# Welding station for the inside seams of transformer tanks

**Who needs it and why**
- Makers of transformer tanks still send a welder inside to close the corner seams.
- They need a station that welds these seams from outside the tank and turns the tank as needed.
- Volume: 12 stations a year.

**Work**
- Largest tank, lying on its side with its mouth toward the torch: 2,830 wide × 1,010 high × 2,050 mm deep inside, up to 2,500 kg. Narrower, lighter tanks follow on the same line.
- Weld the four long inside corner seams flat or as horizontal fillets, never vertical or overhead.
- Tacked seams lie up to 5 mm off; keep the arc within 0.5 mm of them.
- MIG/MAG, 1.2 mm wire, up to 350 A. One wire load lasts an 8-hour shift.
- Turn a tank half round within 60 s.

**Must fit**
- A guided vehicle brings each tank on a pallet, which is part of the supply. The pallet rides on two bolsters that stand 150 mm above the vehicle's deck, with their tops 750 mm above the floor. The vehicle stops within 10 mm.
- Tool seat to ISO 9409-1-63-4-M6, payload 6 kg.
- Supply: 400 V three-phase, 63 A.

**Site**
- Flat floor, no pit.
- At most 9 × 10.5 m, including moving parts and open doors, and 5 m high.
- At most 10 t without the tank.
- Spatter and grinding dust every day. The line's fence keeps people out.

**Safety**
- A raised or turned tank stays where it is if the power fails.
- It must not drop if a motor, gearbox or coupling breaks.

**Maker**
- A special-machine builder with cutting, forming, machining, welding, printing, painting and electrical shops. Suppliers cover castings, forgings, mouldings, gears, heat treatment and motion parts.

---

## What the tank and the floor demand

The torch must go 2.05 m into a 1.01 m opening and reach across 2.83 m. The tank must turn above a flat floor, starting from bolsters at 750 mm. I allow 450 kg for the pallet and about 500 kg for the forks, so the lift carries (2,500 + 450 + 500) × 9.81 = 34 kN.

| Choice | Option | Result |
|---|---|---|
| Reaching in | Robot arm on a floor track | Its elbow must work inside the opening, and the track takes up the vehicle's floor |
| | Travelling column with boom | Needs more than 4.7 m of level floor rails in spatter and dust |
| | **Gantry, hanging mast, horizontal boom** | Rails sit 4 m up; only a slim boom enters |
| Turning | Support at both ends | The outer support blocks the mouth |
| | Forks on a fixed-height turning axis | The lifting ear swings at 2,304 mm radius; the axis is 2,110 mm above the floor |
| | **Forks that rise, then turn** | The radius falls to 2,052 mm, leaving 58 mm |

## Which way each seam faces

Tanks of every width register against stops on the pallet's left, so the largest lies left of the turning axis. Its two right seams turn downward. The left ones would end up 1,576 and 1,722 mm below the axis, about 1 m under the boom's lowest position, while the wire tip reaches about 500 mm. They are therefore welded as horizontal fillets, one with the tank level and one with it inverted.

## Keeping a long boom steady

The beam is a closed 450 × 450 × 10 mm box on columns 6.3 m apart. About 12 kN at mid-span bends it 12,000 × 6,300³ / (48 × 210,000 × 5.68×10⁸) = 0.5 mm. A 300 mm box of the same wall would give 1.8 mm. The carriage closes round the beam like a collar and hangs the mast below it.

The boom is a 220 × 120 × 5 mm tube, I ≈ 21×10⁶ mm⁴. Fully out, a 30 kg wrist 3.1 m from the front blocks bends it 0.7 mm, and its own 0.55 N/mm over 2.63 m adds 0.7 mm at its end. Stiffness alone will not hold 0.5 mm, so a laser sensor reads the seam 41.5 mm ahead of the arc. It sits on the torch, so a knock on it trips the collision switch. The boom's rails and rack face the saddle, away from the spatter.

## Forces on eight axes

| Axis | Drive | Needs | Rated |
|---|---|---|---|
| Carriage, 4,700 mm | 2 kW, 25:1, module 3 rack | 1.2 t at 1 m/s²: 1.2 kN | 4.5 kN |
| Saddle, 1,300 mm | 2 kW, 3:1, 40 × 10 screw | about 4.2 kN hanging | 10 kN |
| Boom, 2,500 mm | 750 W, 20:1, module 2 rack | 0.3 t at 1 m/s²: 0.3 kN | 2 kN |
| Wrist roll | 200 W, 147:1 | bend load plus offset forearm: at most 28 N m | 50 N m |
| Wrist bend | 200 W, 150:1 | 6 kg at 0.3 m, 4 kg at 0.1 m: 22 N m | 40 N m |
| Torch turn | 100 W, 100:1 | 6 kg at 0.1 m: 6 N m | 16 N m |
| Tank turn | 3 kW, 2,000:1 | tank 0.43 m off axis, plus pallet and forks: at most 16 kN m | 32 kN m |
| Fork lift | 2 kW, 25:1, 63 × 10 screw | 34 kN | 50 kN |

The wrist uses hollow strain-wave reducers with belts to motors beside them. The 25 mm torch cable then runs through the roll and torch axes, whose liners are 40 and 35 mm inside.

## Holding the tank, either way up

The tank's centre lies almost over the left fork, which carries about 26.5 kN when level. Where its gussets end, 1.03 m from the load, the 200 × 200 × 8 mm tube sees 27.3 kN m / 363 cm³ = 75 MPa. About 145° round, the tank also tips sideways: some 32 kN on the fork and 9 kN across it give about 120 MPa.

Two cone pins catch a pallet set down 15 mm aside. Four electric wedge locks hold it through the turn; in that same pose the worst carries about 26 kN of its 35 kN. Fitted bolts through bushes carry the tank on the pallet. The side and top clamps pin into holes every 75 mm to suit other widths.

The forks' overhang puts about 47 kN m on eight size 45 blocks, ±140 and ±285 mm from their middle. Level, the worst carries 47×10⁶ × 285 / (4 × (285² + 140²)) = 33 kN. On edge it carries 47×10⁶ / (8 × 230) = 26 kN, and between the two up to √(33² + 26²) = 42 kN, with up to about 15 kN sideways, against 77.6 kN. The mast's rail face is 20 mm thick; its other walls are 8 mm.

The lift screw needs at most 34,000 × 0.010 / 2π = 54 N m to hold. A 120 N m spring brake sits on the screw itself, below coupling and gearbox, and a safety nut catches the load if the balls are lost. The motor's encoder does not see a broken gearbox or coupling, so a second encoder, below the brake, reads the screw. The brake closes once screw and motor differ by a tenth of a turn, or 1 mm of lift.

Nothing catches the forks if the screw itself breaks, so a 1.3 m steel prop stands in a holder on the left column. Before anyone works beneath, it is set under the fork plate at the left fork, where most of the load lies, and the forks are lowered onto it. Its two notched walls carry the 34 kN at 34,000 / (2 × 5 × 25) = 136 MPa. If the drive also pressed down with its 60 kN peak, they would see 94,000 / 250 = 376 MPa, above the steel's 355. The control must therefore limit the lift's force when lowering onto the prop; that limit is still to be set.

## Twelve a year: welded steel, machined seats

This volume repays no patterns or dies. Welding distorts, so rails, racks and screw bearings get raised seats, from which 3.4 mm is milled after welding. Rails and racks push against shoulders.

| Pieces | Material | Process |
|---|---|---|
| Columns, beam, tower, fork mast | S355 | Sawn flat bar, laser- and plasma-cut plate, welded |
| Carriage plate, saddle, fork plate | S355 | Plasma-cut, seating faces ground, drilled |
| Hanging mast, boom, forks, fork prop, pallet beams | S355 hollow section | Sawn, welded |
| Screw housings, nut and drive brackets | S355 | Milled from block |
| Bearing caps, cone pins, bushes | C45 | Turned |
| Wrist tube, roll housing, tool flange | 6061-T6 | Turned, drilled |
| Forearm, its base, hand | 6061-T6 | Milled |
| Wrist cable liners | PA12 | Sintered from powder |
| Torch insulator, brush pads | Phenolic laminate | Turned; sawn and drilled |
| Slip track | Copper | Rolled busbar, drilled |
| Equipment rack | S235 | Sawn tube, laser-cut decks, welded |
| Cabinet body and door, lift covers, tower panel | DC01 | Laser-cut, folded |
| Wrist covers | 5052-H32 | Laser-cut |

Servos, gearboxes, guides, screws, slewing ring, locks, torch and welding source are bought.

## Wire, current and cables

A 100 kg drum lasts about 19 h at 10 m/min (5.3 kg/h). It stands on the rack's upper deck, reached by a ladder. The conduit's bends total 32 rad; at friction 0.02 they multiply drag by e^0.64 = 1.9. An assist drive therefore pushes the wire to a feeder on the boom.

Three closed chains carry the gantry's cables. The lift's cables pass through the slewing ring. Welding current returns over the copper track and two brushes, all insulated from the steel, so the ring's bearing is not in its path.

## Building and servicing it

Columns are anchored first, then beam, rails, carriage, mast, boom and wrist. The tower follows with slewing ring, fork mast, turning drive and lift, then rack and cables.

The rack-and-pinion drives come out whole. The turning gearbox leaves through the tower's hinged back; two jack screws set its mesh. The slewing ring's inner screws are retightened one at a time through a 40 mm hole, which is slow.

## Check against the brief

The model still lacks three things called for below: the slewing ring's own brake and encoder, and the duct or ramp over the floor cables.

- **Seam positions:** met by geometry. The upper right seam stays about 8° from flat, because the boom goes no lower. The inverted left seam uses the end of the carriage's travel, with the torch about 48° from vertical.
- **Arc within 0.5 mm:** to be tested. Gear backlash of 0.12 mm alone becomes 0.77 mm at the farthest seam, which the sensor must correct.
- **Tank 2,500 kg, tool 6 kg:** to be tested. Drives, guides and locks have margin by the loads above, the forks only against yielding: each turn reverses their stress, so the welds where the gussets end must be worked out for fatigue before release. The slewing ring, its screws and the tower still need a check and a proof load.
- **Tool seat:** met, 63 mm circle, four M6.
- **Half turn:** met, 40 s at 4.5°/s, plus starting and stopping.
- **Vehicle:** met, but narrowly. The forks project 40 mm below the pallet's runners and must sink about 85 mm, so that the pallet's beams pass over the 80 mm high locks: 125 of 150 mm. The vehicle's deck should end short of the fork plate, which hangs 20 mm lower.
- **350 A and wire for a shift:** wire met, 19 h. The source gives 400 A, but its duty cycle at 350 A isn't shown and must be confirmed with its supplier.
- **Supply:** met. The welding source draws 28 A, the cooler 3 A, and all drives together at rated power about 20 A, of 63 A.
- **Flat floor:** to be tested. Turning is allowed only within 30 mm of the set height, where about 50 mm remains before the forks sag.
- **Spatter and dust:** to be tested. The guide blocks have wipers and scrapers, but the beam's rails and rack lie open.
- **Space:** met, about 8.5 × 10.0 m with doors open, 4.54 m high.
- **Mass:** 7.25 t estimated; to be weighed.
- **Power failure:** every axis has a brake; holding is to be tested.
- **No drop:** met for the lift's motor, gearbox and coupling while the forks stand still. To be tested while they move: the screw's brake is then held open, until the screw's encoder closes it. Screw and load together have 0.024 kg m², so 54 N m speeds them up at 2,250 rad/s², or 3.6 m/s² at the forks. If the brake grips within 0.1 s, the forks have fallen 20 mm and move at 0.38 m/s; the 66 N m left over slows them at 4.4 m/s², which takes another 0.38² / (2 × 4.4) = 16 mm. A broken lift screw is not covered unless the prop stands under the forks. Missed for turning: its only brake is in the motor, so a broken turning gearbox lets the tank swing down. Before a tank is turned, the slewing ring must be given its own spring brake, closed in the same way by an encoder on the ring. It needs about 32 kN m, twice the load, to stop a swinging tank and not only hold a still one; its size and its room in the tower are to be worked out.
- **Open point:** six positioner cables lie on the floor under the tank. They need a duct or ramp where the vehicle crosses, flat enough to pass under the turning tank.

design.py (build123d, millimetres) builds the pieces and their assembly, and ends with product, the parts list, where each made piece names the folder of its shop programs. Its other words: bodies: what moves as one, the first standing still; joins: how the copies of a body hold; joints: a tree, each at 0 in the pose drawn; couples: gears, screws, belts and cables; cables: drawn only; order: each copy with the way it comes from, and how far; show: about six seconds of the product at work; stands: false if it is held, hung or bolted down; mounted: what a wall, door or bench holds; yearly: how many are made in a year; spec: the ratings, loads, sizes and flows of such a product; drives: what moves each axis; tools: tool points with their payload; tolerances: datums, sizes and fits that matter, by piece. Part 1 of 7:

FILE: design.py
"""Transformer tank welding gantry: X carriage, Z saddle, Y boom and three-axis wrist, with its fork positioner and equipment rack."""
import functools
import itertools
import math
from collections import namedtuple
from contextlib import contextmanager

from build123d import *


# ---------------------------------------------------------------- stock and finishes
T2, T3, T5, T6, T10, T12, T25, T32 = 1.9, 3.04, 4.76, 6.35, 9.53, 12.7, 25.4, 31.75  # stock sheet and plate
PLATE = 25  # T25 with its seating faces ground
GROUND, SEAT_STOCK = 0.4, 3.4  # ground off a flange, and milled off the seats of rails, racks and bearings, after welding; the stress relief before has no step of its own
EDGE_BREAK = 0.4  # at 45 degrees, on the open edges of laser- and plasma-cut pieces; small ones are tumbled instead
# Sawn ends, the edges in bends and beside seams, and what the chamfer mill leaves are filed by hand before painting, with no step of their own
S355, S235, DC01 = "structural steel S355", "mild steel S235", "steel DC01"
ALU, ALU_SHEET = "aluminium 6061-T6", "aluminium 5052-H32"
GREY, LIGHT, WHITE, DARK = "#8e8e8e paint", "#b0b0b0 paint", "#ececec paint", "#4a4a4a paint"
PITCH = {3: 0.5, 4: 0.7, 5: 0.8, 6: 1, 8: 1.25, 10: 1.5, 12: 1.75, 16: 2, 20: 2.5}
CLEAR = {3: 3.4, 4: 4.5, 5: 5.5, 6: 6.6, 8: 9, 10: 11, 12: 13.5, 16: 17.5, 20: 22}
SOCKET_HEAD = {3: (5.5, 2.5), 4: (7, 3), 5: (8.5, 4), 6: (10, 5), 8: (13, 6), 10: (16, 8), 12: (18, 10), 16: (24, 14), 20: (30, 17)}  # ISO 4762: head, key
HEXAGON = {4: (7, 3.2), 5: (8, 4.7), 6: (10, 5.2), 16: (24, 10), 20: (30, 12.5)}  # across flats and height: ISO 4032 nuts, ISO 4017 heads
UP, DOWN, RIGHT, LEFT, BACK, FRONT = (0, 0, 1), (0, 0, -1), (1, 0, 0), (-1, 0, 0), (0, 1, 0), (0, -1, 0)


def pm(*sizes):
    """Each size to both sides of the middle."""
    return tuple(sorted(side * size for size in sizes for side in (-1, 1)))


def about(middle, size):
    return middle - size / 2, middle + size / 2


def row(first, pitch, count):
    return tuple(first + pitch * k for k in range(count))


def grid(*axes):
    return list(itertools.product(*(a if isinstance(a, tuple) else (a,) for a in axes)))


def polar(radius, angle):
    return radius * math.cos(math.radians(angle)), radius * math.sin(math.radians(angle))


def bolt_circle(diameter, count, start=0):
    return [polar(diameter / 2, a) for a in row(start, 360 / count, count)]


def two_fans(diameter):
    """The eight holes of a flange with two flats."""
    return [polar(diameter / 2, a + turn) for a in row(45, 30, 4) for turn in (0, 180)]


def at_z(z, points, origin=(0, 0)):
    return [(origin[0] + x, origin[1] + y, z) for x, y in points]


def at_x(x, points, origin=(0, 0)):
    return [(x, origin[0] + y, origin[1] + z) for y, z in points]


def at_y(y, points, origin=(0, 0)):
    return [(origin[0] + x, y, origin[1] + z) for x, z in points]


# ---------------------------------------------------------------- catalogue parts
Guide = namedtuple("Guide", "size width height waist pitch screw head sink top gap flange body lip length steel along across thread")
G45 = Guide(45, 45, 38, 33, 105, 12, 20, 17, 60, 9.5, 120, 86, 22, 139.4, 97, 80, 100, 12)
G35 = Guide(35, 34, 29, 25, 80, 8, 14, 12, 48, 7.5, 100, 68, 18, 112.4, 80, 62, 82, 10)
G25 = Guide(25, 23, 22, 16.6, 60, 6, 11, 9, 36, 5.5, 70, 47, 14, 84, 58, 45, 57, 8)
Servo = namedtuple("Servo", "square pilot spigot circle screw shaft reach key flange length")
S100 = Servo(40, 30, 2.5, 46, 4, 8, 25, 3, 5, 100)
S200 = Servo(60, 50, 3, 70, 5, 14, 30, 5, 7, 112)
S750 = Servo(80, 70, 3, 90, 6, 19, 35, 6, 8, 150)
S2K = Servo(130, 110, 6, 145, 8, 22, 55, 6, 12, 225)
S3K = Servo(180, 114.3, 3, 200, 12, 35, 79, 10, 18, 260)
Gearbox = namedtuple("Gearbox", "ratio flange pilot circle screw count shaft shoulder hub key body length servo")
PLANET_25 = Gearbox(25, 110, 90, 120, 8, 4, 25, 54, 30, 8, 108, 170, S2K)
PLANET_20 = Gearbox(20, 80, 60, 90, 6, 4, 16, 50, 22, 5, 78, 125, S750)
BEVEL_3 = Gearbox(3, 110, 90, 120, 8, 4, 25, 54, 30, 8, 108, 160, S2K)
ANGLE_520 = Gearbox(520, 326, 250, 302, 12, 16, 80, 30, 95, None, 280, 745, S3K)
SPLINE, LAST_STAGE, FIRST_STAGES = (25, 3), 260, 200  # its shaft's teeth and their depth, DIN 5480; length of its thick end, diameter of the rest
BEVEL_NECK, ANGLE_NECK = 200, 645  # from the output's axis to the motor's face
SUN = (10, 30)  # the sun's journal in the planet carrier
Rack = namedtuple("Rack", "module teeth size screw sink hole_back")
RACK_3, RACK_2 = Rack(3, 106, 29, 8, 9, 9), Rack(2, 159, 24, 6, 7, 8)
RACK_LENGTH, RACK_HOLES, RACK_PINS, PINION_TEETH = RACK_3.teeth * math.pi * RACK_3.module, row(62.5, 125, 8), (125, 875), 20
FITTING, OILER, OILER_SCREWS = 14, (44, 16, 35), grid(pm(15), 0)  # length of the lubricating fitting on a block's end cap; the felt pad on a rack
Wave = namedtuple("Wave", "size ratio flange lip circle screw body depth out length bore shaft face out_circle out_count out_screw hub in_circle")
WAVE_32 = Wave(32, 80, 125, 9, 113, 4, 102, 27.5, 21, 55.5, 46, 52, 80, 66, 12, 4, 60, 53)
WAVE_20 = Wave(20, 100, 95, 8, 84, 3, 74, 25.5, 19, 51.5, 21, 26, 62, 46, 8, 4, 34, 27.5)
WAVE_25 = Wave(25, 50, 100, 7, 91, 3, 82, 28.5, 20, 56.5, 41, 47, 70, 60, 12, 3, 55, 48)
WAVE_SCREWS, WAVE_PILOT = 12, 3
DrivePlate = namedtuple("DrivePlate", "size opening screw screws")
X_PLATE, Y_PLATE, DRIVE_PLATE_T = DrivePlate((140, 190), 104, 10, grid(pm(50), pm(76))), DrivePlate((150, 90), 80, 8, grid(pm(58), pm(30))), 12
BELT_PITCH, BELT_WIDTH, PULLEY_WIDTH = 3, 9, 14  # HTD 3M
Belt = namedtuple("Belt", "wheel teeth centres")
ROLL_BELT, BEND_BELT, TURN_BELT = Belt(66, 36, 52), Belt(48, 32, 390), Belt(64, 32, 76.5)
BUFFER_D, BUFFER_H, BUFFER_STUD = 40, 30, 12
SWITCH_L, SWITCH_GAP = 71, 2  # inductive switch M12 x 1
OVERRUN = 5  # from the end of a slide's range to where its dog covers half the switch; the buffer follows at twice that
CLINCH = {4: (5.4, 7.9, 2), 6: (8.7, 11, 4)}  # self-clinching nuts: hole, body, height
STUD, EARTH_LUG, WORK_LUG = (7.5, 0.8, 12), (6.4, 11, 2, 20.5, 6.8), (13, 27, 5, 60, 19)  # flange, its height, length; hole, palm, its thickness, reach, barrel
STUD_MELT = 0.02  # a weld stud sinks so far into its seat
Hinge = namedtuple("Hinge", "d height leaf t crank screw screws")  # the fixed leaf's screws, from the pin
DOOR_HINGE, PANEL_HINGE = Hinge(12, 60, 30, 3, 1 + T2, 4, grid(-20, pm(18))), Hinge(20, 70, 60, 5, 0, 8, grid(-40, pm(20)))
DOOR_SWING, PANEL_SWING = 127, 183  # until the door meets the rack's post, and the terminal box the tower
STOP_BUTTON_SCREWS, STOP_CABLE_WAY, STOP_BUTTON_Z = grid(pm(41), 0), 16, 1400
PENDANT, PENDANT_Z, PENDANT_SCREWS, PENDANT_CABLE_Z = (200, 60, 280), 900, grid(pm(120), 30), 700

# ---------------------------------------------------------------- columns and beam
GROUT = 10  # levelling gap under columns and tower, from whose feet all heights count; the grout that fills it on site is left out
SPAN, BOX, FLAT, BEAM_TOP = 6300, 450, 10, 4000
BOX_IN, BEAM_Z, BEAM_L = BOX - 2 * FLAT, BEAM_TOP - BOX, SPAN - BOX
HEAD_Z = BEAM_Z - 2 * PLATE
COLUMN_L = HEAD_Z - T32
FOOT, HEAD_PLATE, CABLE_WAY = (800, 920), (BOX, 820), 200
ANCHORS, ANCHOR_HOLE, JACKS = grid(pm(330), pm(130, 390)), 28, grid(pm(330), pm(260))
JOINT_BOLTS, JOINT_DOWELS = grid(pm(70, 190), pm(350)), grid(0, pm(350))
GUSSET_X, GUSSET_NOSE, GUSSET_SNIPE = 140, 25, 15
FOOT_GUSSET, HEAD_GUSSET, BEAM_GUSSET = (190, 900), (170, 300), (170, 430)
COLUMN_SLOT, COLUMN_SLOT_Z = (170, 70), 2890
SLOT_PLATE_L = 1000  # the slotted wall is two lengths, to fit the laser's table
BEAM_WINDOW, BEAM_WINDOW_Z = (160, 170), 3790
COLUMN_RIBS, BEAM_RIBS = (1000, 2200), row(450, 600, 10)  # diaphragms
TRAY, TRAY_L, TRAY_X, TRAY_Y, TRAY_TOP = (220, 80, 4), 6200, 3050, -690, 3835
TRAY_ARM, TRAY_ARM_X = (60, 50, 4), 185
SEAT_BAR, LIGHT_SEAT_BAR = (60, 23), (40, 15)
SEAT, LIGHT_SEAT = SEAT_BAR[1] - SEAT_STOCK, LIGHT_SEAT_BAR[1] - SEAT_STOCK
RACK_SEAT_W = 30
X_RAIL_0, X_RAIL_L, RAIL_Y, X_RACKS = 300, 5600, 170, 5
X_SEAT_L = X_RAIL_L / 2  # long seats are butted from lengths that one set-up mills, each in line with the last
STOP_POST, STOP_POST_OFF, STOP_PAD_T, STOP_SCREWS = (60, 60, 85), 40, 19, grid(0, pm(18))
X_STOPS = (X_RAIL_0 - STOP_POST_OFF, X_RAIL_0 + X_RAIL_L + STOP_POST_OFF)
DOG = (60, 30, 30)

# ---------------------------------------------------------------- X carriage
X_RANGE = (0, 4700)
CARRIAGE_X, CARRIAGE_Y = (330, 1150), (-280, 410)
CARRIAGE_Z = BEAM_TOP + SEAT + G35.top
CARRIAGE_TOP = CARRIAGE_Z + PLATE
X_BLOCKS, X_DRIVE, X_SWITCHES = grid((400, 1080), pm(RAIL_Y)), (1020, 0), grid((370, 1120), -80)
X_RACK_0 = X_DRIVE[0] - 16 * math.pi * RACK_3.module
CHEEK_X, CHEEK_Y = (345, 795), -CARRIAGE_Y[0] - PLATE / 2
CHEEK_SCREWS = row(390, 90, 5)
HANGER_X, HANGER_Z = (345, 820), 3450
MAST_BOLTS, MAST_DOWELS = grid((420, 790), pm(60, 180)), grid((420, 790), 0)
Chain = namedtuple("Chain", "width height radius first second pitch")
X_CHAIN, Z_CHAIN, Y_CHAIN = Chain(200, 80, 300, 6075, 700, 100), Chain(150, 50, 285, 1200, 300, 75), Chain(120, 50, 150, 2820, 720, 62.5)
CHAIN_WALL, CHAIN_LIFT, CHAIN_TONGUE = 5, 2, (50, 10)
X_LOOP, Z_LOOP, Y_LOOP = -235, 1830, -770  # middle of each chain's bend, along its axis
X_CHAIN_Z = TRAY_TOP + CHAIN_LIFT + X_CHAIN.height / 2 + X_CHAIN.radius
SHELF_Z, SHELF_X, SHELF_Y = 2 * X_CHAIN_Z - TRAY_TOP, (240, 590), -810
UPRIGHT_Z, UPRIGHT_X, UPRIGHT_SCREWS = 3950, 700, grid((400, 640), (3980, 4040))
UPRIGHT_WINDOW, UPRIGHT_WINDOW_AT = (150, 110), (435, 4415)
GUIDE, GUIDE_Z = (100, 190, 6), (1750, 4380)
GUIDE_Y = CARRIAGE_Y[0] - T6 - GUIDE[1] / 2
STAY, STAY_Z, STAY_SCREWS = (220, 60), 3600, (390, 440)
LUBRICATOR, LUBRICATOR_AT, LUBRICATOR_LIFT = (250, 110, 220), (480, 330), 70
LUBRICATOR_SCREWS, LUBRICATOR_FEET = grid(pm(100), (110, 250)), grid(pm(100), 45)
CARRIAGE_BOX_AT, CARRIAGE_CABLE_HOLE = (740, 0), (740, 310)
X_OIL_WAYS = [(x + inward * (G35.length + FITTING) / 2, y) for (x, y), inward in zip(X_BLOCKS, (1, 1, -1, -1))]  # over the blocks' fittings
X_OILER = (915, RACK_3.module * (PINION_TEETH / 2 - 1) - OILER[1] / 2)

# ---------------------------------------------------------------- screw axes: the hanging mast and the fork lift, from the mast's guide face
MAST, MAST_X, MAST_Z = (250, 450, 8), 750, (990, HANGER_Z - PLATE)
MAST_RIB, MAST_RIB_X = (55, 800), (-150, -70)
Z_RAIL_L, Z_RAIL_0 = 2080, 1000
RISER = (60, 100, 90)
SCREW_LEAD, SCREW_STUB, SCREW_BEHIND = 10, (22, 6), 57.6  # the last from the back of the saddle or fork plate
BEARING, LIFT_BEARING, SEAL = (30, 62, 16), (50, 100, 20), (40, 54, 7)
Housing = namedtuple("Housing", "width tip low high bore throat screws dowels buffers cap_d cap_t cap_bore cap_screw cap_screws")
HOUSING = Housing(190, 52, -10, 35, BEARING[1], SEAL[1], grid(pm(48), 12.5), grid(pm(76), 12.5), grid(0, pm(75)), 98, 12, 52, 8, bolt_circle(80, 4, 45))
LIFT_HOUSING = Housing(250, 64, -17, 83, LIFT_BEARING[1], 84, grid(pm(78), (3, 63)), grid(pm(106), 33), grid(0, pm(97)), 144, 25, 84, 10, two_fans(124))
LIFT_FOOT = HOUSING._replace(width=LIFT_HOUSING.width, buffers=LIFT_HOUSING.buffers)
HOUSING_GRIP, DRIVE_GRIP, CAP_SPIGOT, PAD_H = 82.4, 83.4, 3, 60  # the grips are what their screws clamp
CAP_GAP = 1  # a cap's flange stands clear of its housing, so that the spigot clamps the outer rings; its M8 take 10 N m, its M10 35 N m
BallNut = namedtuple("BallNut", "bore d length flange t flats screw screws catch back height bolt bolts dowels")  # DIN 69051, its safety nut's flange, and its bracket
Z_NUT = BallNut(40, 63, 93, 93, 14, 70, 8, two_fans(78), 0, 45, 60, 12, grid(pm(70), pm(15)), grid(pm(42), 0))
LIFT_NUT = BallNut(63, 90, 90, 125, 22, 95, 10, two_fans(108), 18, 58, 70, 16, grid(pm(102), pm(18)), grid(pm(72), 0))
SAFETY_NUT, LIFT_BUFFER = (85, 40), (56, 80)
BRAKE, BRAKE_Z, BRAKE_SHAFT, BRAKE_HUB = (136, 70), 170, (35, 10), (5, 55)  # on the lift's screw
ENCODER, ENCODER_HEAD, ENCODER_SCREWS = (64, 12), (33, 70, 44), grid(57, pm(14))  # below that brake: the ring, and its read head from the screw's axis outward
DRIVE_BRACKET_T, DRIVE_BRACKET_TIP, DRIVE_SCREWS_Y = 30, 55, pm(75)
COUPLING, COUPLING_HUB = (65, 90), 30
SWITCH_LUG, SWITCH_X = (170, 10, 30), 98


class Slide(namedtuple("Slide", "width rail_y rail_0 blocks shoulder range guide rail riser nut head foot buffer end")):
    @property
    def back(self):
        """Of the saddle or the fork plate."""
        return SEAT + self.guide.top + self.riser[0]

    @property
    def screw_x(self):
        return self.back - SCREW_BEHIND

    @property
    def drive_z(self):
        """From the screw's shoulder to the gearbox's flange."""
        return self.end + COUPLING[1] - 2 * COUPLING_HUB + BEVEL_3.shoulder + BEVEL_3.hub


BOOM_Z = 2050
Z_SLIDE = Slide(MAST[1], RAIL_Y, Z_RAIL_0, about(BOOM_Z, 370), 2670, (-550, 750), G35, Z_RAIL_L, RISER, Z_NUT, HOUSING, HOUSING, BUFFER_H, 226)
GUARD_X, GUARD_Z, GUARD_SCREWS = (-60, 195), (960, 1230), grid(-40, (1030, 1190))
DISTRIBUTOR, DISTRIBUTOR_AT, DISTRIBUTOR_SCREWS = (60, 50, 230), (-215, 2870), grid(0, pm(95))

# ---------------------------------------------------------------- saddle and boom, from the boom's axis
Y_RANGE = (-2150, 350)
SADDLE_X = MAST_X + Z_SLIDE.back
GUIDE_X = SADDLE_X - 2 * (Z_CHAIN.radius + Z_CHAIN.height / 2 + CHAIN_LIFT) - GUIDE[2]
BOOM, BOOM_Y = (220, 120, 5), (-1520, 2520)
BOOM_SIDE, BOOM_TOP = BOOM[1] / 2, BOOM[0] / 2
BOOM_X = SADDLE_X + PLATE + G25.top + LIGHT_SEAT + BOOM_SIDE
Y_RAIL_0, Y_RAIL_L, Y_RAIL_Z, Y_RACKS = -950, 3420, 75, 3  # 28 of rail is left when a buffer is met
Y_SEAT_L = Y_RAIL_L / 3
Y_BLOCKS, Y_DRIVE, Y_SWITCHES = grid((-520, 240), pm(Y_RAIL_Z)), (320, 12), grid(pm(170), 125)
Y_RACK_0 = Y_DRIVE[0] - 130 * math.pi * RACK_2.module
TROUGH, TROUGH_Y = (50, 160, 4), (-800, 2500)
Y_CHAIN_X = BOOM_SIDE + 92
Y_CHAIN_Z = TROUGH[2] - BOOM_TOP + CHAIN_LIFT + Y_CHAIN.height / 2 + Y_CHAIN.radius
SADDLE_Y, SADDLE_Z = (-300, 240), (-250, 2 * Y_CHAIN_Z + BOOM_TOP - TROUGH[2])
WING_Y, WING_Z = (-570, 400), (-125, 140)
BRIDGE, BRIDGE_SCREWS, SADDLE_BOX_AT = (350, 200), grid(PLATE / 2, (-70, 0, 70)), (110, 0)
STOP_BAR, STOP_BAR_AT, STOP_BAR_SCREWS = (140, 60, 50), (-262, 170), grid(pm(16), 0)
MANIFOLD, MANIFOLD_AT, MANIFOLD_SCREWS, MANIFOLD_OUTLETS = (15, 130, 30), (-10, 160), grid(pm(55), 0), row(-40, 16, 6)  # the saddle's oil distributor
Y_OILER = (110, Y_DRIVE[1] - RACK_2.module * (PINION_TEETH / 2 - 1) + OILER[1] / 2)
BOOM_LUG, Y_DOG_X = (60, 30, 85), -42
TAIL_EAR, TAIL_EYE, TAIL_EYE_Z = 90, 30, 175
Y_SWITCH_TIP = BOOM_X - SADDLE_X + Y_DOG_X - DOG[0] / 2 - SWITCH_GAP
BOOM_SIDE_HOLES, BOOM_TOP_HOLES, BOOM_HOLE = grid((2310, 2420), -5), grid(0, (-1400, -855)), 80
BOOM_FLANGE, BOOM_FLANGE_T, BOOM_FLANGE_WINDOW = (204, 260), T12 - GROUND, (90, 150)
FEEDER, FEEDER_Y, FEEDER_SCREWS_X, FEEDER_SCREWS_Y, FEEDER_PAD = (169, 269, 175), -1130, pm(35), pm(150), (90, 30, 10)

# ---------------------------------------------------------------- wrist
TUBE_L, TUBE_D, TUBE_WAIST, TUBE_BORE, TUBE_COLLAR = 300, 204, 186, 176, 30
TUBE_REGISTER, TUBE_CIRCLE = (178, 6), 190
TUBE_REAR_SCREWS = [polar(TUBE_CIRCLE / 2, a + turn) for a in pm(12, 33) for turn in (0, 180)]
TUBE_DOWELS, TUBE_FRONT_SCREWS = bolt_circle(TUBE_CIRCLE, 2), bolt_circle(TUBE_CIRCLE, 8, 22.5)
ROLL_HOUSING_T, ROLL_POSTS, SPACER = 21, grid(pm(58), (31, 50)), (10, 30)
ROLL_Y = BOOM_Y[1] + BOOM_FLANGE_T + TUBE_L + ROLL_HOUSING_T
FOREARM_L, BEND_POSE, BEND_LIMIT = 500, -28, 120
BASE_X, BASE_Y, BASE_Z, BASE_R = (-46, 84), (-WAVE_PILOT, 197), (-95, 70), 18
BASE_WALL, BASE_MOUTH = 14, 78
BOOM_EARTH, BASE_EARTH, HAND_EARTH = (BOOM_SIDE, 2180, 60), (62, BASE_Y[1], -50), (-20, -40)  # earth screws
BASE_SCREWS, BASE_DOWELS = grid((12, 182), (-80, 55)), grid((3, 191), -55)
DOWEL_SLOT, SLOT_BAND, ARM_DOWEL_DEPTH = (7, 6.04), 0.01, 12  # forearm and hand cheek each have one round dowel hole, and one slot in line with it
ARM_T, ARM_RIM, ARM_END, ARM_FLOOR = 51, 8, 55, 6
BEND_MOTOR_Z, BEND_MOTOR_SEAT = -48, 17
BEND_MOTOR = (FOREARM_L - math.sqrt(BEND_BELT.centres**2 - BEND_MOTOR_Z**2), BEND_MOTOR_Z)
ARM_COVER_SCREWS = grid((40, 170), (-91, 66)) + grid((350, 480), pm(51)) + [(551, 0)]
BELT_TAKE_UP = 3  # length of the motors' slots
HAND_L, HAND_T, HAND_SIDE, TURN_MOTOR_SEAT = 100, 56, 54, 24
HAND_COVER_SCREWS, HAND_SCREWS, HAND_DOWELS = grid(pm(45), 0) + grid(pm(35), 88), grid(pm(25), (-46, -20)), grid(pm(14), -33)
CHEEK_T, HAND_CHEEK_R, HAND_COVER_HOLE = 14, 38, 43
LINER_GAP, LINER_WALL = 1, 2
TORCH_CABLE, TORCH_WAY = 25, WAVE_25.bore - 2 * (LINER_GAP + LINER_WALL)
FLANGE_D, FLANGE_T, FLANGE_SINK = 80, 15, 7
TOOL_SCREWS, TOOL_PIN, TOOL_RECESS = bolt_circle(63, 4), [polar(31.5, 45)], (40, 6)  # ISO 9409-1-63-4-M6
FLANGE_SCREWS = [polar(WAVE_25.out_circle / 2, a) for a in (120, 150, 210, 240, 300, 330)]
INSULATOR, INSULATOR_SINK, WASHER, MOUNT_SCREWS = (92, 16), 10, (6.4, 12, 1.6), bolt_circle(80, 4, 45)
MOUNT_L, TORCH_STRAIGHT, TORCH_BEND, TORCH_NOSE = 80, 150, 30, 130
TORCH_KNEE = Pos(0, 0, TORCH_STRAIGHT) * Rot(-TORCH_BEND, 0, 0)
SENSOR_ARM_X, SENSOR_ARM_SCREWS = 17, (11, 28)
SEAM_SENSOR, SENSOR_WINDOW, SENSOR_SCREWS, STAND_OFF = (55, 60, 90), (4, 26), (-30, 15), 150
SENSOR_PLACE = TORCH_KNEE * Pos(SENSOR_ARM_X + T10, 0, TORCH_NOSE - STAND_OFF - SEAM_SENSOR[2] / 2)  # it looks along the wire, at the seam 41.5 ahead of the arc

# ---------------------------------------------------------------- positioner, from the middle of its slewing ring's seat
POSITIONER = (4250, 4460, 2100)
TOWER, TOWER_TOP, TOWER_SPLIT = 920, 2760, 1550
TOWER_IN = TOWER - 2 * T10
TOWER_BASE, TOWER_HOLE, TOWER_ANCHORS, TOWER_JACKS = (1100, 1040), 600, grid(pm(508), pm(150, 450)), grid(pm(508), pm(300))
TOWER_INLET = (100, 90)  # cable hole and its height
TOWER_LUG, TOWER_LUGS = (130, 260), ((240, 2320), (530, 1740))
PANEL_Y, PANEL_LEG, PANEL_SCREWS, PANEL_HINGES = TOWER + 5, 55, grid(TOWER - 25, (1620, 2150, 2680)), (1592, 2680)
PANEL_PIN = (TOWER / 2 + PANEL_HINGE.d / 2, PANEL_Y + T3 + PANEL_HINGE.d / 2)
TOWER_BUTTON = (150, STOP_BUTTON_Z)
TERMINAL_BOX, TERMINAL_BOX_AT, TERMINAL_SCREWS, TERMINAL_HOLE = (600, 300, 950), (150, 2110), grid(pm(250), pm(420)), (205, 300, 120)
SENSOR_BAR, SENSOR_BAR_L, SENSOR_BAR_Y, SENSOR_BAR_Z, PALLET_SENSOR_SCREWS = (80, 80, 4), 500, 50, 1560, grid((455, 485), 0)
RING_D, RING_RACE, RING_OUTER_T, RING_INNER, RING_BOLTS = 900, 770, 90, (5, 105), 24
RING_CIRCLES = (840, 700)
RING_SEAT_T, RING_SEATS = 23, ((764, 906), 776)  # what is left of ring plate and faceplate where they are faced after welding, and these seats' diameters
FACEPLATE_BACK = RING_INNER[1] + RING_SEAT_T - T25
RING_OUTER_BOLTS, RING_INNER_BOLTS = (bolt_circle(d, RING_BOLTS, 7.5) for d in RING_CIRCLES)
RING_OUTER_DOWELS, RING_INNER_DOWELS = (bolt_circle(d, 2, 90) for d in RING_CIRCLES)
RING_MODULE, RING_TEETH, RING_PINION_TEETH, RING_MESH = 12, 50, 13, 20  # 240 MPa at the pinion's roots under the rated torque, 315 at the peak
RING_SHIFT, RING_BACKLASH = 0.5, 0.01  # in modules; the backlash as the jack screws set it
RING_PINION = polar(RING_MODULE * (RING_TEETH - RING_PINION_TEETH) / 2, RING_MESH)
RING_CABLE_WAY, ROOF_SLOT = 90, 150
RING_ACCESS, RING_ACCESS_AT = 40, RING_INNER_BOLTS[RING_BOLTS // 2]  # the inner ring's screws are turned past this hole to be retightened
RING_DRIVE_SEAT, RING_DRIVE_SLIDE = ANGLE_520.pilot + 0.2, 1.5  # a slip fit as milled, drawn out toward the mesh
JACK_BLOCK, JACK_BLOCK_GAP, JACK_HEIGHT, JACK_ANGLES = (30, 50, 42), 15, 20, about(-RING_MESH, 100)
TRACK, TRACK_CIRCLE, TRACK_POST = (1060, 1180, 10), 1084, (25, 25)  # the welding return's slip track
TRACK_Z, TRACK_POSTS = FACEPLATE_BACK - TRACK_POST[1] - TRACK[2], bolt_circle(TRACK_CIRCLE, 12, 15)
BRUSHES, BRUSH_D, BRUSH_SCREWS = [polar(571, a) for a in about(-90, 78)], 50, grid(pm(38), 0)
BRUSH_PAD, BRUSH_PAD_SCREWS = (100, 150, 20), grid(0, pm(60))
TURN_SWITCHES, TURN_DOG = grid(0, pm(490)), (30, 30, 80)  # at half a turn either way, and level
GEAR_NIPPLE = polar(RING_MODULE * (RING_TEETH / 2 + RING_SHIFT), 120)
FACEPLATE = (1460, 1240)  # flats above and below, to fit the cutting table
FACEPLATE_HOLE, WORK_LUG_AT, WORK_STUD = 560, (-TRACK_CIRCLE / 2, 0), (24, 65)
FACEPLATE_RIB, FACEPLATE_RIB_Z = (190, 280), 2190
FORK_MAST, FORK_MAST_FACE, FORK_MAST_Z = (250, 600, 8), 20, (500, 3400)
FORK_MAST_L = FORK_MAST_Z[1] - FORK_MAST_Z[0]
FORK_MAST_Y = POSITIONER[1] - RING_INNER[1] - RING_SEAT_T - FORK_MAST[0]
LIFT = Slide(FORK_MAST[1], 230, 500, (900, 1045, 1325, 1470), 2250, (-300, 650), G45, 1785, (60, 135, 112), LIFT_NUT, LIFT_HOUSING, LIFT_FOOT, LIFT_BUFFER[1], 290)
MAST_DIAPHRAGMS, LIFT_NIPPLE = (2215, 2420), (145, 1445)  # to both sides of the thrust housing; the nut's grease point
TURNING_LIFT, HEIGHT_BRACKET, HEIGHT_SWITCH_Y = 500, (-60, 95, 70), 50  # near this lift pallet and tank clear the floor in a turn; its switch's bracket
HEIGHT_DOG_Z = 1230  # on the fork plate's back; its length is the band of lift in which the forks may turn
LIFT_CABLE_HOLE, MAST_CABLE_WAY, SWITCH_CABLE_WAY, SWITCH_CABLE_Z = (150, 2820), 60, 20, (560, 2140)
COVER_H, COVER_X, COVER_SLOT, COVER_SLOT_Z = 600, (-230, 155), (150, 40), 370
COVER_SCREWS = grid((-190, -50), (60, 540))
FORK, FORK_Y, FORK_Z, FORK_L = (200, 200, 8), 420, 950, 1670  # the pallet is off the forks before it reaches the right column
FORK_PLATE_Z, FORK_PLATE_W, FORK_GUSSET = (830, 1530), 1100, (300, 90, 870)  # the gusset's width at foot and top, and where it begins
FORK_RIB_W, FORK_RIBS_Z = 180, (1037, 1392)  # their undersides
PROP, PROP_L, PROP_NOTCH, PROP_FOOT = (80, 80, 5), 1310, (27, 15), (140, 140, FLAT)  # the notch takes the fork plate's lower edge, and stays below the fork
PROP_HOLDER, PROP_HOLE, PROP_OFF, PROP_HOLDER_Z = (140, 120), 86, 80, 300  # on the left column, from its wall
FORK_PAD, FORK_PAD_UNDER = (160, 325, 20), 25  # what follows counts from the side of the cross beam that lies on it
CONE_PIN, CONE_PIN_Y, CONE_CATCH, CONE_ANGLE = (40, 25), 52, 16, 25  # collar and shank
LOCK_Y, LOCK_SCREWS, LOCK_BOLT, LOCK_STROKE = (120, 290), grid(pm(60), (140, 270)), (50, 140, 30), 40

# ---------------------------------------------------------------- pallet and tank, x from the positioner's axis
PALLET_Z = FORK_Z + FORK[1] / 2 + FORK_PAD[2]
CROSS_BEAM, CROSS_L, CROSS_Y, CROSS_HOLES, CROSS_HOLE = (100, 120, 4), 3750, row(1605, 625, 4), row(-1800, 75, 49), 25
RUNNER, RUNNER_X, RUNNER_Y = (180, 100, 4), pm(620, 1135), (1265, 3530)
SIDE_BEAM, SIDE_BEAM_X, SIDE_BEAM_Y = (100, 100, 4), pm(1825), (1555, 3530)
PALLET_TOP = PALLET_Z + CROSS_BEAM[1]
PALLET_LUG, PALLET_LUG_L = (100, 100, 16), 160
CLAMP_BLOCK, CLAMP_HOLE_Z, CLAMP_Y, CLAMP_BOLT = (90, 50, 90), 55, 1385, 200
CLAMP_X, T_HANDLE = RUNNER_X[:3:2], (16, 160)
TANK_BOLTS_X, TANK_BOLT, TANK_EYE, TANK_LUG_GAP = (CROSS_HOLES[6], CROSS_HOLES[31]), (24.95, 120, 27), 28, 5
EYE_BUSH = (21, 45, 4)  # from the cross beam to its collar, and that collar
EYE_BUSH_GAP, EYE_BUSH_HOLE = 1, 21  # it stands clear of the cross beam; the hole in its bottom
SHOE, SHOE_PINS = (380, 104, 95), pm(150)  # straddles a cross beam, and is pinned by shoulder bolts in any two of its holes
POST_SHOE_X, SIDE_SHOE_X, SIDE_CLAMP_OFF = CROSS_HOLES[46], CROSS_HOLES[41], -150
SIDE_STOP = (30, 80, 100)
CLAMP_POST, CLAMP_POST_X, CLAMP_POST_H, POST_GUSSET = (100, 80, 6), 1580, 1325, (150, 700)
CLAMP_ARM, CLAMP_ARM_L = (100, 80, 6), 650
TANK, TANK_WALL, TANK_X, TANK_FLANGE_T = (2830, 2050, 1010), 8, -1835, 20
TANK_RIB_H = 190

# ---------------------------------------------------------------- equipment rack, from its front left post
RACK_AT, RACK_W, RACK_D, RACK_H = (6080, -1735), 1345, 1150, 2330
RACK_TUBE, HAND_TUBE, RACK_FOOT, RACK_ANCHOR = (50, 50, 3), (40, 40, 3), 90, 47
DECKS, LADDER_X, RUNGS, STEP_OUT = (265, 1520), 765, (600, 1010), 370
HANDRAIL, HANDRAIL_BEND = (RACK_H - DECKS[0] + RACK_TUBE[0] / 2, STEP_OUT - RACK_TUBE[0] / 2), 3 * HAND_TUBE[0]
CABINET, CABINET_AT = (520, 730, 1130), (540, 725)
CABINET_FEET, DOOR_LEG, DOOR_LIP, DOOR_HINGES, CABINET_RIM = grid((300, 470), pm(320)), 30, 14, (150, 980), 16
PILLAR_L, BACKPLANE_W, BACKPLANE_Z, BACKPLANE_SCREWS = 20, 690, (60, 1080), grid(pm(325), (80, 660, 1060))
BACKPLANE_X = PILLAR_L + T3
CABINET_OUTLET, CABINET_OUTLET_AT, OUTLET_SCREWS = (250, 40), (370, 620), grid(pm(115), pm(32))
DOOR_X, DOOR_GAP, GASKET = CABINET[0] + T2, 3, (10, 4.5)  # the gasket is squeezed by a third
DOOR_SIDE = CABINET[1] / 2 + DOOR_HINGE.crank
DOOR_PIN = (DOOR_X - DOOR_LEG - DOOR_HINGE.d / 2, -DOOR_SIDE - T2 - DOOR_HINGE.d / 2)
DOOR_LOCKS, DOOR_LOCK_D, DOOR_LOCK_T, DOOR_LOCK_SCREWS, DOOR_LOCK_SLOT = grid(318, (110, 980)), 16, 14, grid(0, (-20, 53)), (-11, 44)
DOOR_LOCK_RAMP = 2.5
SHELL_STUD_AT, DOOR_STUD_AT = (250, -CABINET[1] / 2, 380), (DOOR_GAP, -290, 200)
VENT, VENT_FRAME, FAN_AT, VENT_AT = 177, 204, (200, 120), (370, 980)
STOP_BUTTON_AT, SWITCH_HANDLE, HANDLE_SCREWS = (420, 660), 60, grid(0, pm(20))
Module = namedtuple("Module", "size places")  # deep, wide, high; places on the backplane
LARGE_DRIVE, SMALL_DRIVE = Module((190, 90, 250), grid(row(-10, 100, 4), 880)), Module((170, 50, 170), grid(row(-290, 62, 4), 880))
MAIN_SWITCH, MAINS_FILTER, CONTACTOR = Module((80, 75, 100), grid(280, 250)), Module((90, 90, 220), grid(170, 250)), Module((110, 55, 90), grid((70, 0), 250))
SUPPLY_24V, SAFETY_PLC = Module((125, 65, 125), grid(-100, 250)), Module((110, 135, 110), grid(-240, 250))
WELDER_BREAKER, DRIVE_BREAKER, CONTROL_BREAKER = (Module((75, 54, 90), grid(y, 490)) for y in (300, 235, -100))
PROTECTOR_24V, EARTH_BAR = Module((90, 36, 90), grid(-170, 490)), Module((50, 140, 50), grid(70, 490))
MODULES = (LARGE_DRIVE, SMALL_DRIVE, MAIN_SWITCH, MAINS_FILTER, CONTACTOR, SUPPLY_24V, SAFETY_PLC, WELDER_BREAKER, DRIVE_BREAKER, CONTROL_BREAKER, PROTECTOR_24V, EARTH_BAR)
WELDER, WELDER_AT = (560, 500, 640), (790, 850)
CONTROLLER, FRONT_PANEL, SEAM = (560, 320, 450), 30, 6
COOLER, COOLER_AT = (410, 480, 690), (315, 490)
WELDER_FEET, COOLER_FEET, CONTROLLER_FEET = grid(pm(230), pm(200)), grid(pm(160), pm(190)), grid(pm(240), 90)
DRUM, DRUM_AT = (460, 720), (265, 720)
ASSIST, WIRE_CONDUIT, WIRE_BEND = (110, 90, 130), 16, 140  # the wire stays elastic round this radius
RISER_Y, CABLE_BRACKET_X = -450, 965  # where the cables rise behind the rack

# ---------------------------------------------------------------- sensor board and its box
JUNCTION, JUNCTION_WALL = (130, 110, 42), 3
JUNCTION_FEET, JUNCTION_LID_SCREWS = grid(pm(73), 0), grid(pm(58), pm(48))
BOARD, BOARD_Z, BOARD_SCREWS = (100, 60, 1.6), 9, grid(pm(45), pm(25))
SENSOR_TERMINALS, TERMINAL_Y, GLAND_Z, GLAND_L = row(-28.5, 19, 4), 22, 16, 16


# ================================================================ features
PIECES, HOLES, FOLDS = {}, [], []


def piece(**entry):
    """Lists a piece under its function's name; the shape carries its holes and folds for the shop."""
    def listed(make):
        name = make.__name__[5:].replace("_", " ").capitalize()
        PIECES[name] = entry if "bought" in entry else {"folder": make.__name__[5:], **entry}

        @functools.cache
        def build():
            HOLES.clear()
            FOLDS.clear()
            part = make()
            part.holes, part.folds = list(HOLES), list(FOLDS)
            if "bought" in entry:
                for hole in (h for h in HOLES if "tap" in h):
                    end = Vector(hole["at"]) + Vector(hole["way"]) * hole["depth"]
                    entry.setdefault("threads", []).append({"male": False, "d": hole["tap"], "pitch": hole["pitch"], "from": hole["at"], "to": tuple(end)})
            return part
        build.name = name
        return build
    return listed


def made(material=S355, finish=GREY):
    return piece(material=material, finish=finish)


def bought(what, grams, finish="bright steel", material="steel", **more):
    return piece(bought=what, grams=grams, finish=finish, material=material, **more)


def thread(d, pitch, z0, z1, male=True):
    return {"male": male, "d": d, "pitch": pitch, "from": [0, 0, z0], "to": [0, 0, z1]}


def cut_holes(places, way, steps, pointed, **how):
    """Holes of one or two steps (diameter, depth), each entering at its place."""
    outline, top = [(0, 0, 0)], 0
    for d, depth in steps:
        outline += [(d / 2, 0, top), (d / 2, 0, depth)]
        top = depth
    if "countersink" in how:
        outline[1:2] = [(how["countersink"] / 2, 0, 0), (how["d"] / 2, 0, (how["countersink"] - how["d"]) / 2)]
    tool = Solid.revolve(Face(Wire.make_polygon([*outline, (0, 0, depth + 0.3 * d * pointed)])), 360, Axis.Z)
    with Locations(*[Plane(place, z_dir=way) for place in places]):
        add(tool, mode=Mode.SUBTRACT)
    HOLES.extend({"at": place, "way": way, "blind": pointed, **how} for place in places)


def drilled(d, places, depth, way=DOWN):
    cut_holes(places, way, [(d, depth)], False, d=d, depth=depth)


def deburred(d, places, depth, way=DOWN):
    """Drilled, its mouth broken with a countersink."""
    cut_holes(places, way, [(d, depth)], False, d=d, depth=depth, countersink=d + 2 * EDGE_BREAK)


def reamed(d, places, depth, way=DOWN, blind=False):
    steps = [(d, depth - 0.5), (0.97 * d, depth)] if blind else [(d, depth)]  # the reamer stops short of the drill's point
    cut_holes(places, way, steps, blind, d=d, depth=depth, ream=True)


def counterbored(m, places, depth, sink, way=DOWN, washer=0):
    head = (washer or SOCKET_HEAD[m][0]) + 1
    cut_holes(places, way, [(head, sink), (CLEAR[m], depth)], False, d=CLEAR[m], depth=depth, head=head, sink=sink)


def tapped(m, places, depth, way=DOWN, blind=False, pitch=None):
    pitch = pitch or PITCH[m]
    core = round(m - pitch + 0.01, 1)
    cut_holes(places, way, [(m, depth)] + [(core, depth + 3 * pitch)] * blind, blind, d=core, depth=depth, tap=m, pitch=pitch)


def block(xs, ys, zs, mode=Mode.ADD):
    with Locations((min(xs), min(ys), min(zs))):
        Box(*(abs(b - a) for a, b in (xs, ys, zs)), align=Align.MIN, mode=mode)


def disc(d, z0, z1, mode=Mode.ADD):
    with Locations((0, 0, (z0 + z1) / 2)):
        Cylinder(d / 2, abs(z1 - z0), mode=mode)


def spline(d, z0, z1, mode=Mode.ADD):
    teeth, depth = SPLINE
    step = 360 / teeth
    flanks = ((depth, -0.35), (0, -0.15), (0, 0.15), (depth, 0.35))  # straight flanks
    extrude(Pos(0, 0, z0) * outline(*[polar(d / 2 - drop, a + share * step) for a in row(0, step, teeth) for drop, share in flanks]), amount=z1 - z0, mode=mode)


def keyed_shaft(d, key, z0, z1):
    """A shaft end with its DIN 6885 key, or splined if it has none."""
    if not key:
        return spline(d, z0, z1)
    disc(d, z0, z1)
    block((0, d / 2 + 0.4 * key), about(0, key), (min(z0, z1) + 2, max(z0, z1) - 4))


def keyed_bore(d, key, z0, z1):
    if not key:
        return spline(d + 0.06, z0, z1, Mode.SUBTRACT)
    disc(d, z0, z1, Mode.SUBTRACT)
    block((0, d / 2 + 0.4 * key + 0.2), about(0, key), (z0, z1), Mode.SUBTRACT)


def lead_in(part, d, z, size=0.5):
    chamfer([e for e in part.edges().filter_by(GeomType.CIRCLE) if abs(e.radius - d / 2) < 0.01 and abs(e.arc_center.Z - z) < 0.01], size)


def break_edges(part, t):
    """Both sides of every cut through a sheet or plate of thickness t."""
    def across(edge):
        return abs(edge.length - t) < 0.001

    cuts = [face for face in part.faces() if any(map(across, face.edges()))]
    chamfer([edge for face in cuts for edge in face.edges() if not across(edge)], EDGE_BREAK)


def panel(xs, ys, radius=0):
    with BuildSketch() as sketch:
        with Locations((sum(xs) / 2, sum(ys) / 2)):
            Rectangle(xs[1] - xs[0], ys[1] - ys[0])
        if radius:
            fillet(sketch.vertices(), radius)
    return sketch.sketch


def outline(*corners, radius=0):
    turning = sum(a[0] * b[1] - a[1] * b[0] for a, b in zip(corners, corners[1:] + corners[:1]))
    with BuildSketch() as sketch:
        Polygon(*(corners if turning > 0 else corners[::-1]), align=None)
        if radius:
            fillet(sketch.vertices(), radius)
    return sketch.sketch


def hollow(w, h, wall):
    """Rectangular hollow section, EN 10219."""
    with BuildSketch() as sketch:
        RectangleRounded(w, h, 2 * wall)
        RectangleRounded(w - 2 * wall, h - 2 * wall, wall, mode=Mode.SUBTRACT)
    return sketch.sketch


def folded(plane, corners, t):
    """Section of a sheet with square bends: the corners are its inside, run through anticlockwise."""
    inside, radius = [Vector(c) for c in corners], 1.5 * t
    outward = [(b - a).normalized().cross(Vector(UP)) * t for a, b in zip(inside, inside[1:])]
    outside = [c + before + after for c, before, after in zip(inside, [Vector(), *outward], [*outward, Vector()])]
    with BuildSketch() as sketch:
        Polygon(*outside, *inside[::-1], align=None)
        for bends, r in ((inside[1:-1], radius), (outside[1:-1], radius + t)):
            fillet([v for v in sketch.vertices() if any((Vector(v) - c).length < 0.01 for c in bends)], r)
    FOLDS.append({"plane": plane, "corners": corners, "t": t, "radius": radius})
    return plane * sketch.sketch


def gusset(width, height):
    """Stands in the corner between a plate and a wall, clear of their weld."""
    with BuildPart() as plate:
        shape = outline((GUSSET_SNIPE, 0), (width, 0), (width, GUSSET_NOSE), (GUSSET_NOSE, height), (0, height), (0, GUSSET_SNIPE))
        extrude(Plane.XZ * shape, amount=T12 / 2, both=True)
        break_edges(plate, T12)
    return plate.part


def tube(plane, section, length):
    with BuildPart() as cut:
        extrude(plane * hollow(*section), amount=length)
    return cut.part


def tube_cap(plane, section, vent=0):
    with BuildPart() as cap:
        with BuildSketch(plane):
            RectangleRounded(section[0], section[1], 2 * section[2])
            if vent:
                Circle(vent / 2, mode=Mode.SUBTRACT)
        extrude(amount=T5)
    return cap.part


def bar(size):
    with BuildPart() as cut:
        with BuildSketch():
            Rectangle(*size[:2])
        extrude(amount=size[2])
    return cut.part


def flange_holes(gearbox):
    return bolt_circle(gearbox.circle, gearbox.count, 180 / gearbox.count)


def rail_holes(guide, length):
    return row(guide.pitch / 2, guide.pitch, round(length / guide.pitch))


def rack_holes(count, holes=RACK_HOLES):
    return tuple(start + x for start in row(0, RACK_LENGTH, count) for x in holes)


def block_holes(guide, middles, upright=False):
    along, across = pm(guide.along / 2), pm(guide.across / 2)
    return [(a + u, b + v) for a, b in middles for u, v in (grid(across, along) if upright else grid(along, across))]


def chain_screws(chain, run):
    """Along and across the chain, from the middle of its bend."""
    return grid(run + CHAIN_TONGUE[0] / 2 + 5, pm(chain.width / 2 - 15))


def nut_level(slide):
    """Middle of the nut's bracket."""
    return slide.shoulder + slide.head.low - slide.buffer - 2 * OVERRUN - slide.range[1] - slide.nut.height / 2


def screw_length(slide):
    return slide.range[1] - slide.range[0] + slide.nut.height + 2 * (slide.buffer + 2 * OVERRUN) - slide.head.low - slide.foot.low


def switch_levels(slide):
    reach = slide.riser[2] / 2 + OVERRUN
    return slide.blocks[0] + slide.range[0] - reach, slide.blocks[-1] + slide.range[1] + reach


def wave_input(wave):
    return wave.out + 1 - wave.length


# ================================================================ columns and beam
def jack_threads(places, t):
    return [{"male": False, "d": 20, "pitch": PITCH[20], "from": (*p, 0), "to": (*p, t)} for p in places]


@piece(material=S355, finish=GREY, threads=jack_threads(JACKS, T32))
def make_foot_plate():
    with BuildPart() as plate:
        with BuildSketch():
            RectangleRounded(*FOOT, 15)
            Circle(CABLE_WAY / 2, mode=Mode.SUBTRACT)  # for grout
        extrude(amount=T32)
        break_edges(plate, T32)
        drilled(ANCHOR_HOLE, at_z(T32, ANCHORS), T32)
        tapped(20, at_z(T32, JACKS), T32)
    return plate.part


@made()
def make_column_side():
    return bar((FLAT, BOX, COLUMN_L))


@made()
def make_column_web():
    return bar((BOX_IN, FLAT, COLUMN_L))


def column_back(pendant):
    with BuildPart() as web:
        add(bar((BOX_IN, FLAT, COLUMN_L)))
        tapped(4, at_y(FLAT / 2, STOP_BUTTON_SCREWS, (0, STOP_BUTTON_Z - T32)), FLAT, FRONT)
        drilled(STOP_CABLE_WAY, [(0, FLAT / 2, STOP_BUTTON_Z - T32)], FLAT, FRONT)
        if pendant:
            tapped(6, at_y(FLAT / 2, PENDANT_SCREWS, (0, PENDANT_Z - T32)), FLAT, FRONT)
            drilled(SWITCH_CABLE_WAY, [(0, FLAT / 2, PENDANT_CABLE_Z - T32)], FLAT, FRONT)
    return web.part


@made()
def make_left_column_back():
    return column_back(pendant=False)


@made()
def make_right_column_back():
    return column_back(pendant=True)


@made()
def make_column_lower_web():
    return bar((BOX_IN, FLAT, COLUMN_L - SLOT_PLATE_L))


@made()
def make_column_slot_web():
    with BuildPart() as plate:
        with BuildSketch(Plane.XZ):
            add(panel(about(0, BOX_IN), (-SLOT_PLATE_L, 0)))
            with Locations((0, COLUMN_SLOT_Z - HEAD_Z)):
                RectangleRounded(*COLUMN_SLOT, 15, mode=Mode.SUBTRACT)
        extrude(amount=T10 / 2, both=True)
    return plate.part


@made()
def make_prop_holder():
    with BuildPart() as holder:
        with BuildSketch():
            add(panel((0, PROP_HOLDER[0]), about(0, PROP_HOLDER[1])))
            with Locations((PROP_OFF, 0)):
                RectangleRounded(PROP_HOLE, PROP_HOLE, 8, mode=Mode.SUBTRACT)
        extrude(amount=T6)
        break_edges(holder, T6)
    return holder.part


@made()
def make_fork_prop():  # as it is kept, with its notched head down
    width, depth = PROP_NOTCH
    with BuildPart() as prop:
        extrude(hollow(*PROP), amount=PROP_L)
        block(about(0, width), pm(PROP[1]), (0, depth), Mode.SUBTRACT)
    return prop.part


@made()
def make_fork_prop_foot():
    return bar(PROP_FOOT)


@made()
def make_diaphragm():
    with BuildPart() as plate:
        with BuildSketch() as sketch:
            Rectangle(BOX_IN, BOX_IN)
            chamfer(sketch.vertices(), GUSSET_SNIPE)
            Circle(0.75 * CABLE_WAY, mode=Mode.SUBTRACT)
        extrude(amount=T6)
    return plate.part


def joint_plate():
    with BuildSketch() as sketch:
        RectangleRounded(*HEAD_PLATE, 15)
        Circle(CABLE_WAY / 2, mode=Mode.SUBTRACT)
    return sketch.sketch


@made()
def make_head_plate():
    with BuildPart() as plate:
        extrude(joint_plate(), amount=PLATE)
        break_edges(plate, PLATE)
        tapped(20, at_z(PLATE, JOINT_BOLTS), PLATE)
        reamed(16, at_z(PLATE, JOINT_DOWELS), PLATE)
    return plate.part


@made()
def make_beam_foot():
    with BuildPart() as plate:
        extrude(joint_plate(), amount=PLATE)
        break_edges(plate, PLATE)
        drilled(CLEAR[20], at_z(PLATE, JOINT_BOLTS), PLATE)
        reamed(16, at_z(PLATE, JOINT_DOWELS), PLATE)
    return plate.part


@made()
def make_foot_gusset():
    return gusset(*FOOT_GUSSET)


@made()
def make_head_gusset():
    return gusset(*HEAD_GUSSET)


@made()
def make_beam_gusset():
    return gusset(*BEAM_GUSSET)


@made()
def make_beam_flange():  # the beam is a span and two heads, as the saw ends at 6000
    return bar((BEAM_L, BOX, FLAT))


@made()
def make_beam_web():
    return bar((BEAM_L, FLAT, BOX_IN))


@made()
def make_head_web():
    with BuildPart() as plate:
        with BuildSketch(Plane.XZ):
            add(panel(about(0, BOX), (0, BOX - T10)))
            with Locations((0, BEAM_WINDOW_Z - BEAM_Z)):
                RectangleRounded(*BEAM_WINDOW, 12, mode=Mode.SUBTRACT)
        extrude(amount=T10 / 2, both=True)
    return plate.part


@made()
def make_head_end():
    return bar((T10, BOX - 2 * T10, BOX - T10))


@made()
def make_head_cap():
    with BuildPart() as cap:
        add(bar((BOX, BOX, T10)))
        break_edges(cap, T10)
    return cap.part


def seat_bar(length, width, height, edge, screw, holes, pins=()):
    """About its middle, with the shoulder that its rail or rack is pushed against at edge; the holes count from its end."""
    with BuildPart() as seat:
        add(bar((length, width, height)))
        block(about(0, length), (-width / 2, -edge), (0, height + SEAT_STOCK))
        tapped(screw, at_z(height, grid(holes, 0), (-length / 2, 0)), height)
        if pins:
            reamed(6, at_z(height, grid(pins, 0), (-length / 2, 0)), height)
    return seat.part


def seat_middles(total, length):
    return row(length / 2, length, round(total / length))

@made()
def make_x_rail_seat():
    return seat_bar(X_SEAT_L, SEAT_BAR[0], SEAT, G35.width / 2, G35.screw, rail_holes(G35, X_SEAT_L))


@made()
def make_stop_pad():
    with BuildPart() as pad:
        add(bar((*STOP_POST[:2], STOP_PAD_T)))
        tapped(10, at_z(STOP_PAD_T, STOP_SCREWS), STOP_PAD_T)
    return pad.part


@made()
def make_x_rack_seat():
    return seat_bar(RACK_LENGTH, RACK_SEAT_W, SEAT, RACK_3.hole_back, RACK_3.screw, RACK_HOLES, RACK_PINS)


@made()
def make_stop_post():
    with BuildPart() as post:
        add(bar(STOP_POST))
        drilled(CLEAR[10], at_z(STOP_POST[2], STOP_SCREWS), STOP_POST[2])
        tapped(8, [(STOP_POST[0] / 2, 0, G35.top + PLATE / 2)], 16, LEFT, blind=True)
    return post.part


@made()
def make_limit_dog():
    return bar(DOG)


@made(S235)
def make_chain_tray():  # two like halves, as the saw ends at 6000
    with BuildPart() as tray:
        extrude(Plane.YZ * hollow(*TRAY), amount=TRAY_L / 2)
        drilled(CLEAR[6], at_z(TRAY[1] / 2, chain_screws(X_CHAIN, X_CHAIN.first), (X_LOOP - TRAY_X, 0)), TRAY[2])
    return tray.part


@made(S235)
def make_tray_arm():
    length = -TRAY_Y - TRAY[0] / 2 - BOX / 2
    with BuildPart() as arm:
        extrude(Plane.ZX * hollow(*TRAY_ARM), amount=length)
        drilled(6, [(0, length / 2, -TRAY_ARM[0] / 2)], TRAY_ARM[2], UP)  # vent
    return arm.part


# ================================================================ X carriage
@made()
def make_carriage_plate():
    with BuildPart() as plate:
        with BuildSketch():
            add(panel(CARRIAGE_X, CARRIAGE_Y, 10))
            with Locations(X_DRIVE):
                RectangleRounded(X_PLATE.opening, X_PLATE.opening, 8, mode=Mode.SUBTRACT)
        extrude(amount=PLATE)
        break_edges(plate, PLATE)
        drilled(CLEAR[G35.thread], at_z(PLATE, block_holes(G35, X_BLOCKS)), PLATE)
        drilled(6, at_z(PLATE, [*X_OIL_WAYS, X_OILER]), PLATE)  # for the oil lines
        drilled(CLEAR[5], at_z(PLATE, OILER_SCREWS, X_OILER), PLATE)
        drilled(20, at_z(PLATE, [CARRIAGE_CABLE_HOLE]), PLATE)
        drilled(CLEAR[12], grid(CHEEK_SCREWS, pm(CHEEK_Y), PLATE), PLATE)
        tapped(X_PLATE.screw, at_z(PLATE, X_PLATE.screws, X_DRIVE), PLATE)
        tapped(12, at_z(PLATE, X_SWITCHES), PLATE, pitch=1)
        tapped(10, at_z(PLATE, LUBRICATOR_FEET, LUBRICATOR_AT), PLATE)
        tapped(5, at_z(PLATE, JUNCTION_FEET, CARRIAGE_BOX_AT), 12, blind=True)
    return plate.part


def drive_plate_outline(plate):
    return panel(about(0, plate.size[0]), about(0, plate.size[1]), 10)


def drive_plate(plate, gearbox):
    """Shifts in its screw holes to set the pinion's backlash, and comes off with the whole drive."""
    with BuildPart() as part:
        extrude(drive_plate_outline(plate), amount=DRIVE_PLATE_T)
        Hole(gearbox.pilot / 2)  # H7
        lead_in(part, gearbox.pilot, DRIVE_PLATE_T)
        drilled(CLEAR[gearbox.screw], at_z(DRIVE_PLATE_T, bolt_circle(gearbox.circle, 4, 45)), DRIVE_PLATE_T)
        drilled(CLEAR[plate.screw], at_z(DRIVE_PLATE_T, plate.screws), DRIVE_PLATE_T)
    return part.part


@made()
def make_x_drive_plate():
    return drive_plate(X_PLATE, PLANET_25)


@made()
def make_y_drive_plate():
    return drive_plate(Y_PLATE, PLANET_20)


@made()
def make_carriage_cheek():
    foot = HANGER_Z + PLATE
    with BuildPart() as cheek:
        extrude(panel(CHEEK_X, about(0, PLATE)), amount=CARRIAGE_Z - foot)
        tapped(12, grid(CHEEK_SCREWS, 0, CARRIAGE_Z - foot), 24, blind=True)
        tapped(10, at_y(-PLATE / 2, UPRIGHT_SCREWS + grid(STAY_SCREWS, STAY_Z), (0, -foot)), PLATE, BACK)
    return cheek.part


@made()
def make_hanger_plate():
    with BuildPart() as plate:
        extrude(panel(HANGER_X, pm(CARRIAGE_Y[0])), amount=PLATE)
        break_edges(plate, PLATE)
        tapped(16, at_z(PLATE, MAST_BOLTS), PLATE)
        reamed(16, at_z(PLATE, MAST_DOWELS), PLATE)
    return plate.part


@made(S235)
def make_chain_upright():
    top = SHELF_Z - UPRIGHT_Z
    with BuildPart() as upright:
        extrude(folded(Plane.YZ.offset(SHELF_X[0]), [(0, 0), (0, top), (SHELF_Y - CARRIAGE_Y[0], top)], T6), amount=SHELF_X[1] - SHELF_X[0])
        with BuildSketch(Plane.XZ):
            add(outline((SHELF_X[1], 0), (UPRIGHT_X, 0), (UPRIGHT_X, CARRIAGE_TOP - UPRIGHT_Z), (SHELF_X[1], top - 40)))
        extrude(amount=-T6)
        with BuildSketch(Plane.XZ):
            with Locations((UPRIGHT_WINDOW_AT[0], UPRIGHT_WINDOW_AT[1] - UPRIGHT_Z)):
                RectangleRounded(*UPRIGHT_WINDOW, 10)
        extrude(amount=-T6, mode=Mode.SUBTRACT)
        break_edges(upright, T6)
        drilled(CLEAR[10], at_y(0, UPRIGHT_SCREWS, (0, -UPRIGHT_Z)), T6, BACK)
        tapped(6, at_z(top + T6, chain_screws(X_CHAIN, X_CHAIN.second), (X_LOOP, TRAY_Y - CARRIAGE_Y[0] + T6)), T6)
    return upright.part


@made(S235)
def make_chain_guide():
    legs, width, wall = GUIDE
    with BuildPart() as channel:
        with BuildSketch():
            add(panel((0, legs), about(0, width)))
            add(panel((wall, legs), about(0, width - 2 * wall)), mode=Mode.SUBTRACT)
        extrude(amount=GUIDE_Z[1] - GUIDE_Z[0])
        tapped(6, [(0, y, Z_LOOP - GUIDE_Z[0] + z) for z, y in chain_screws(Z_CHAIN, Z_CHAIN.first)], wall, RIGHT)
    return channel.part
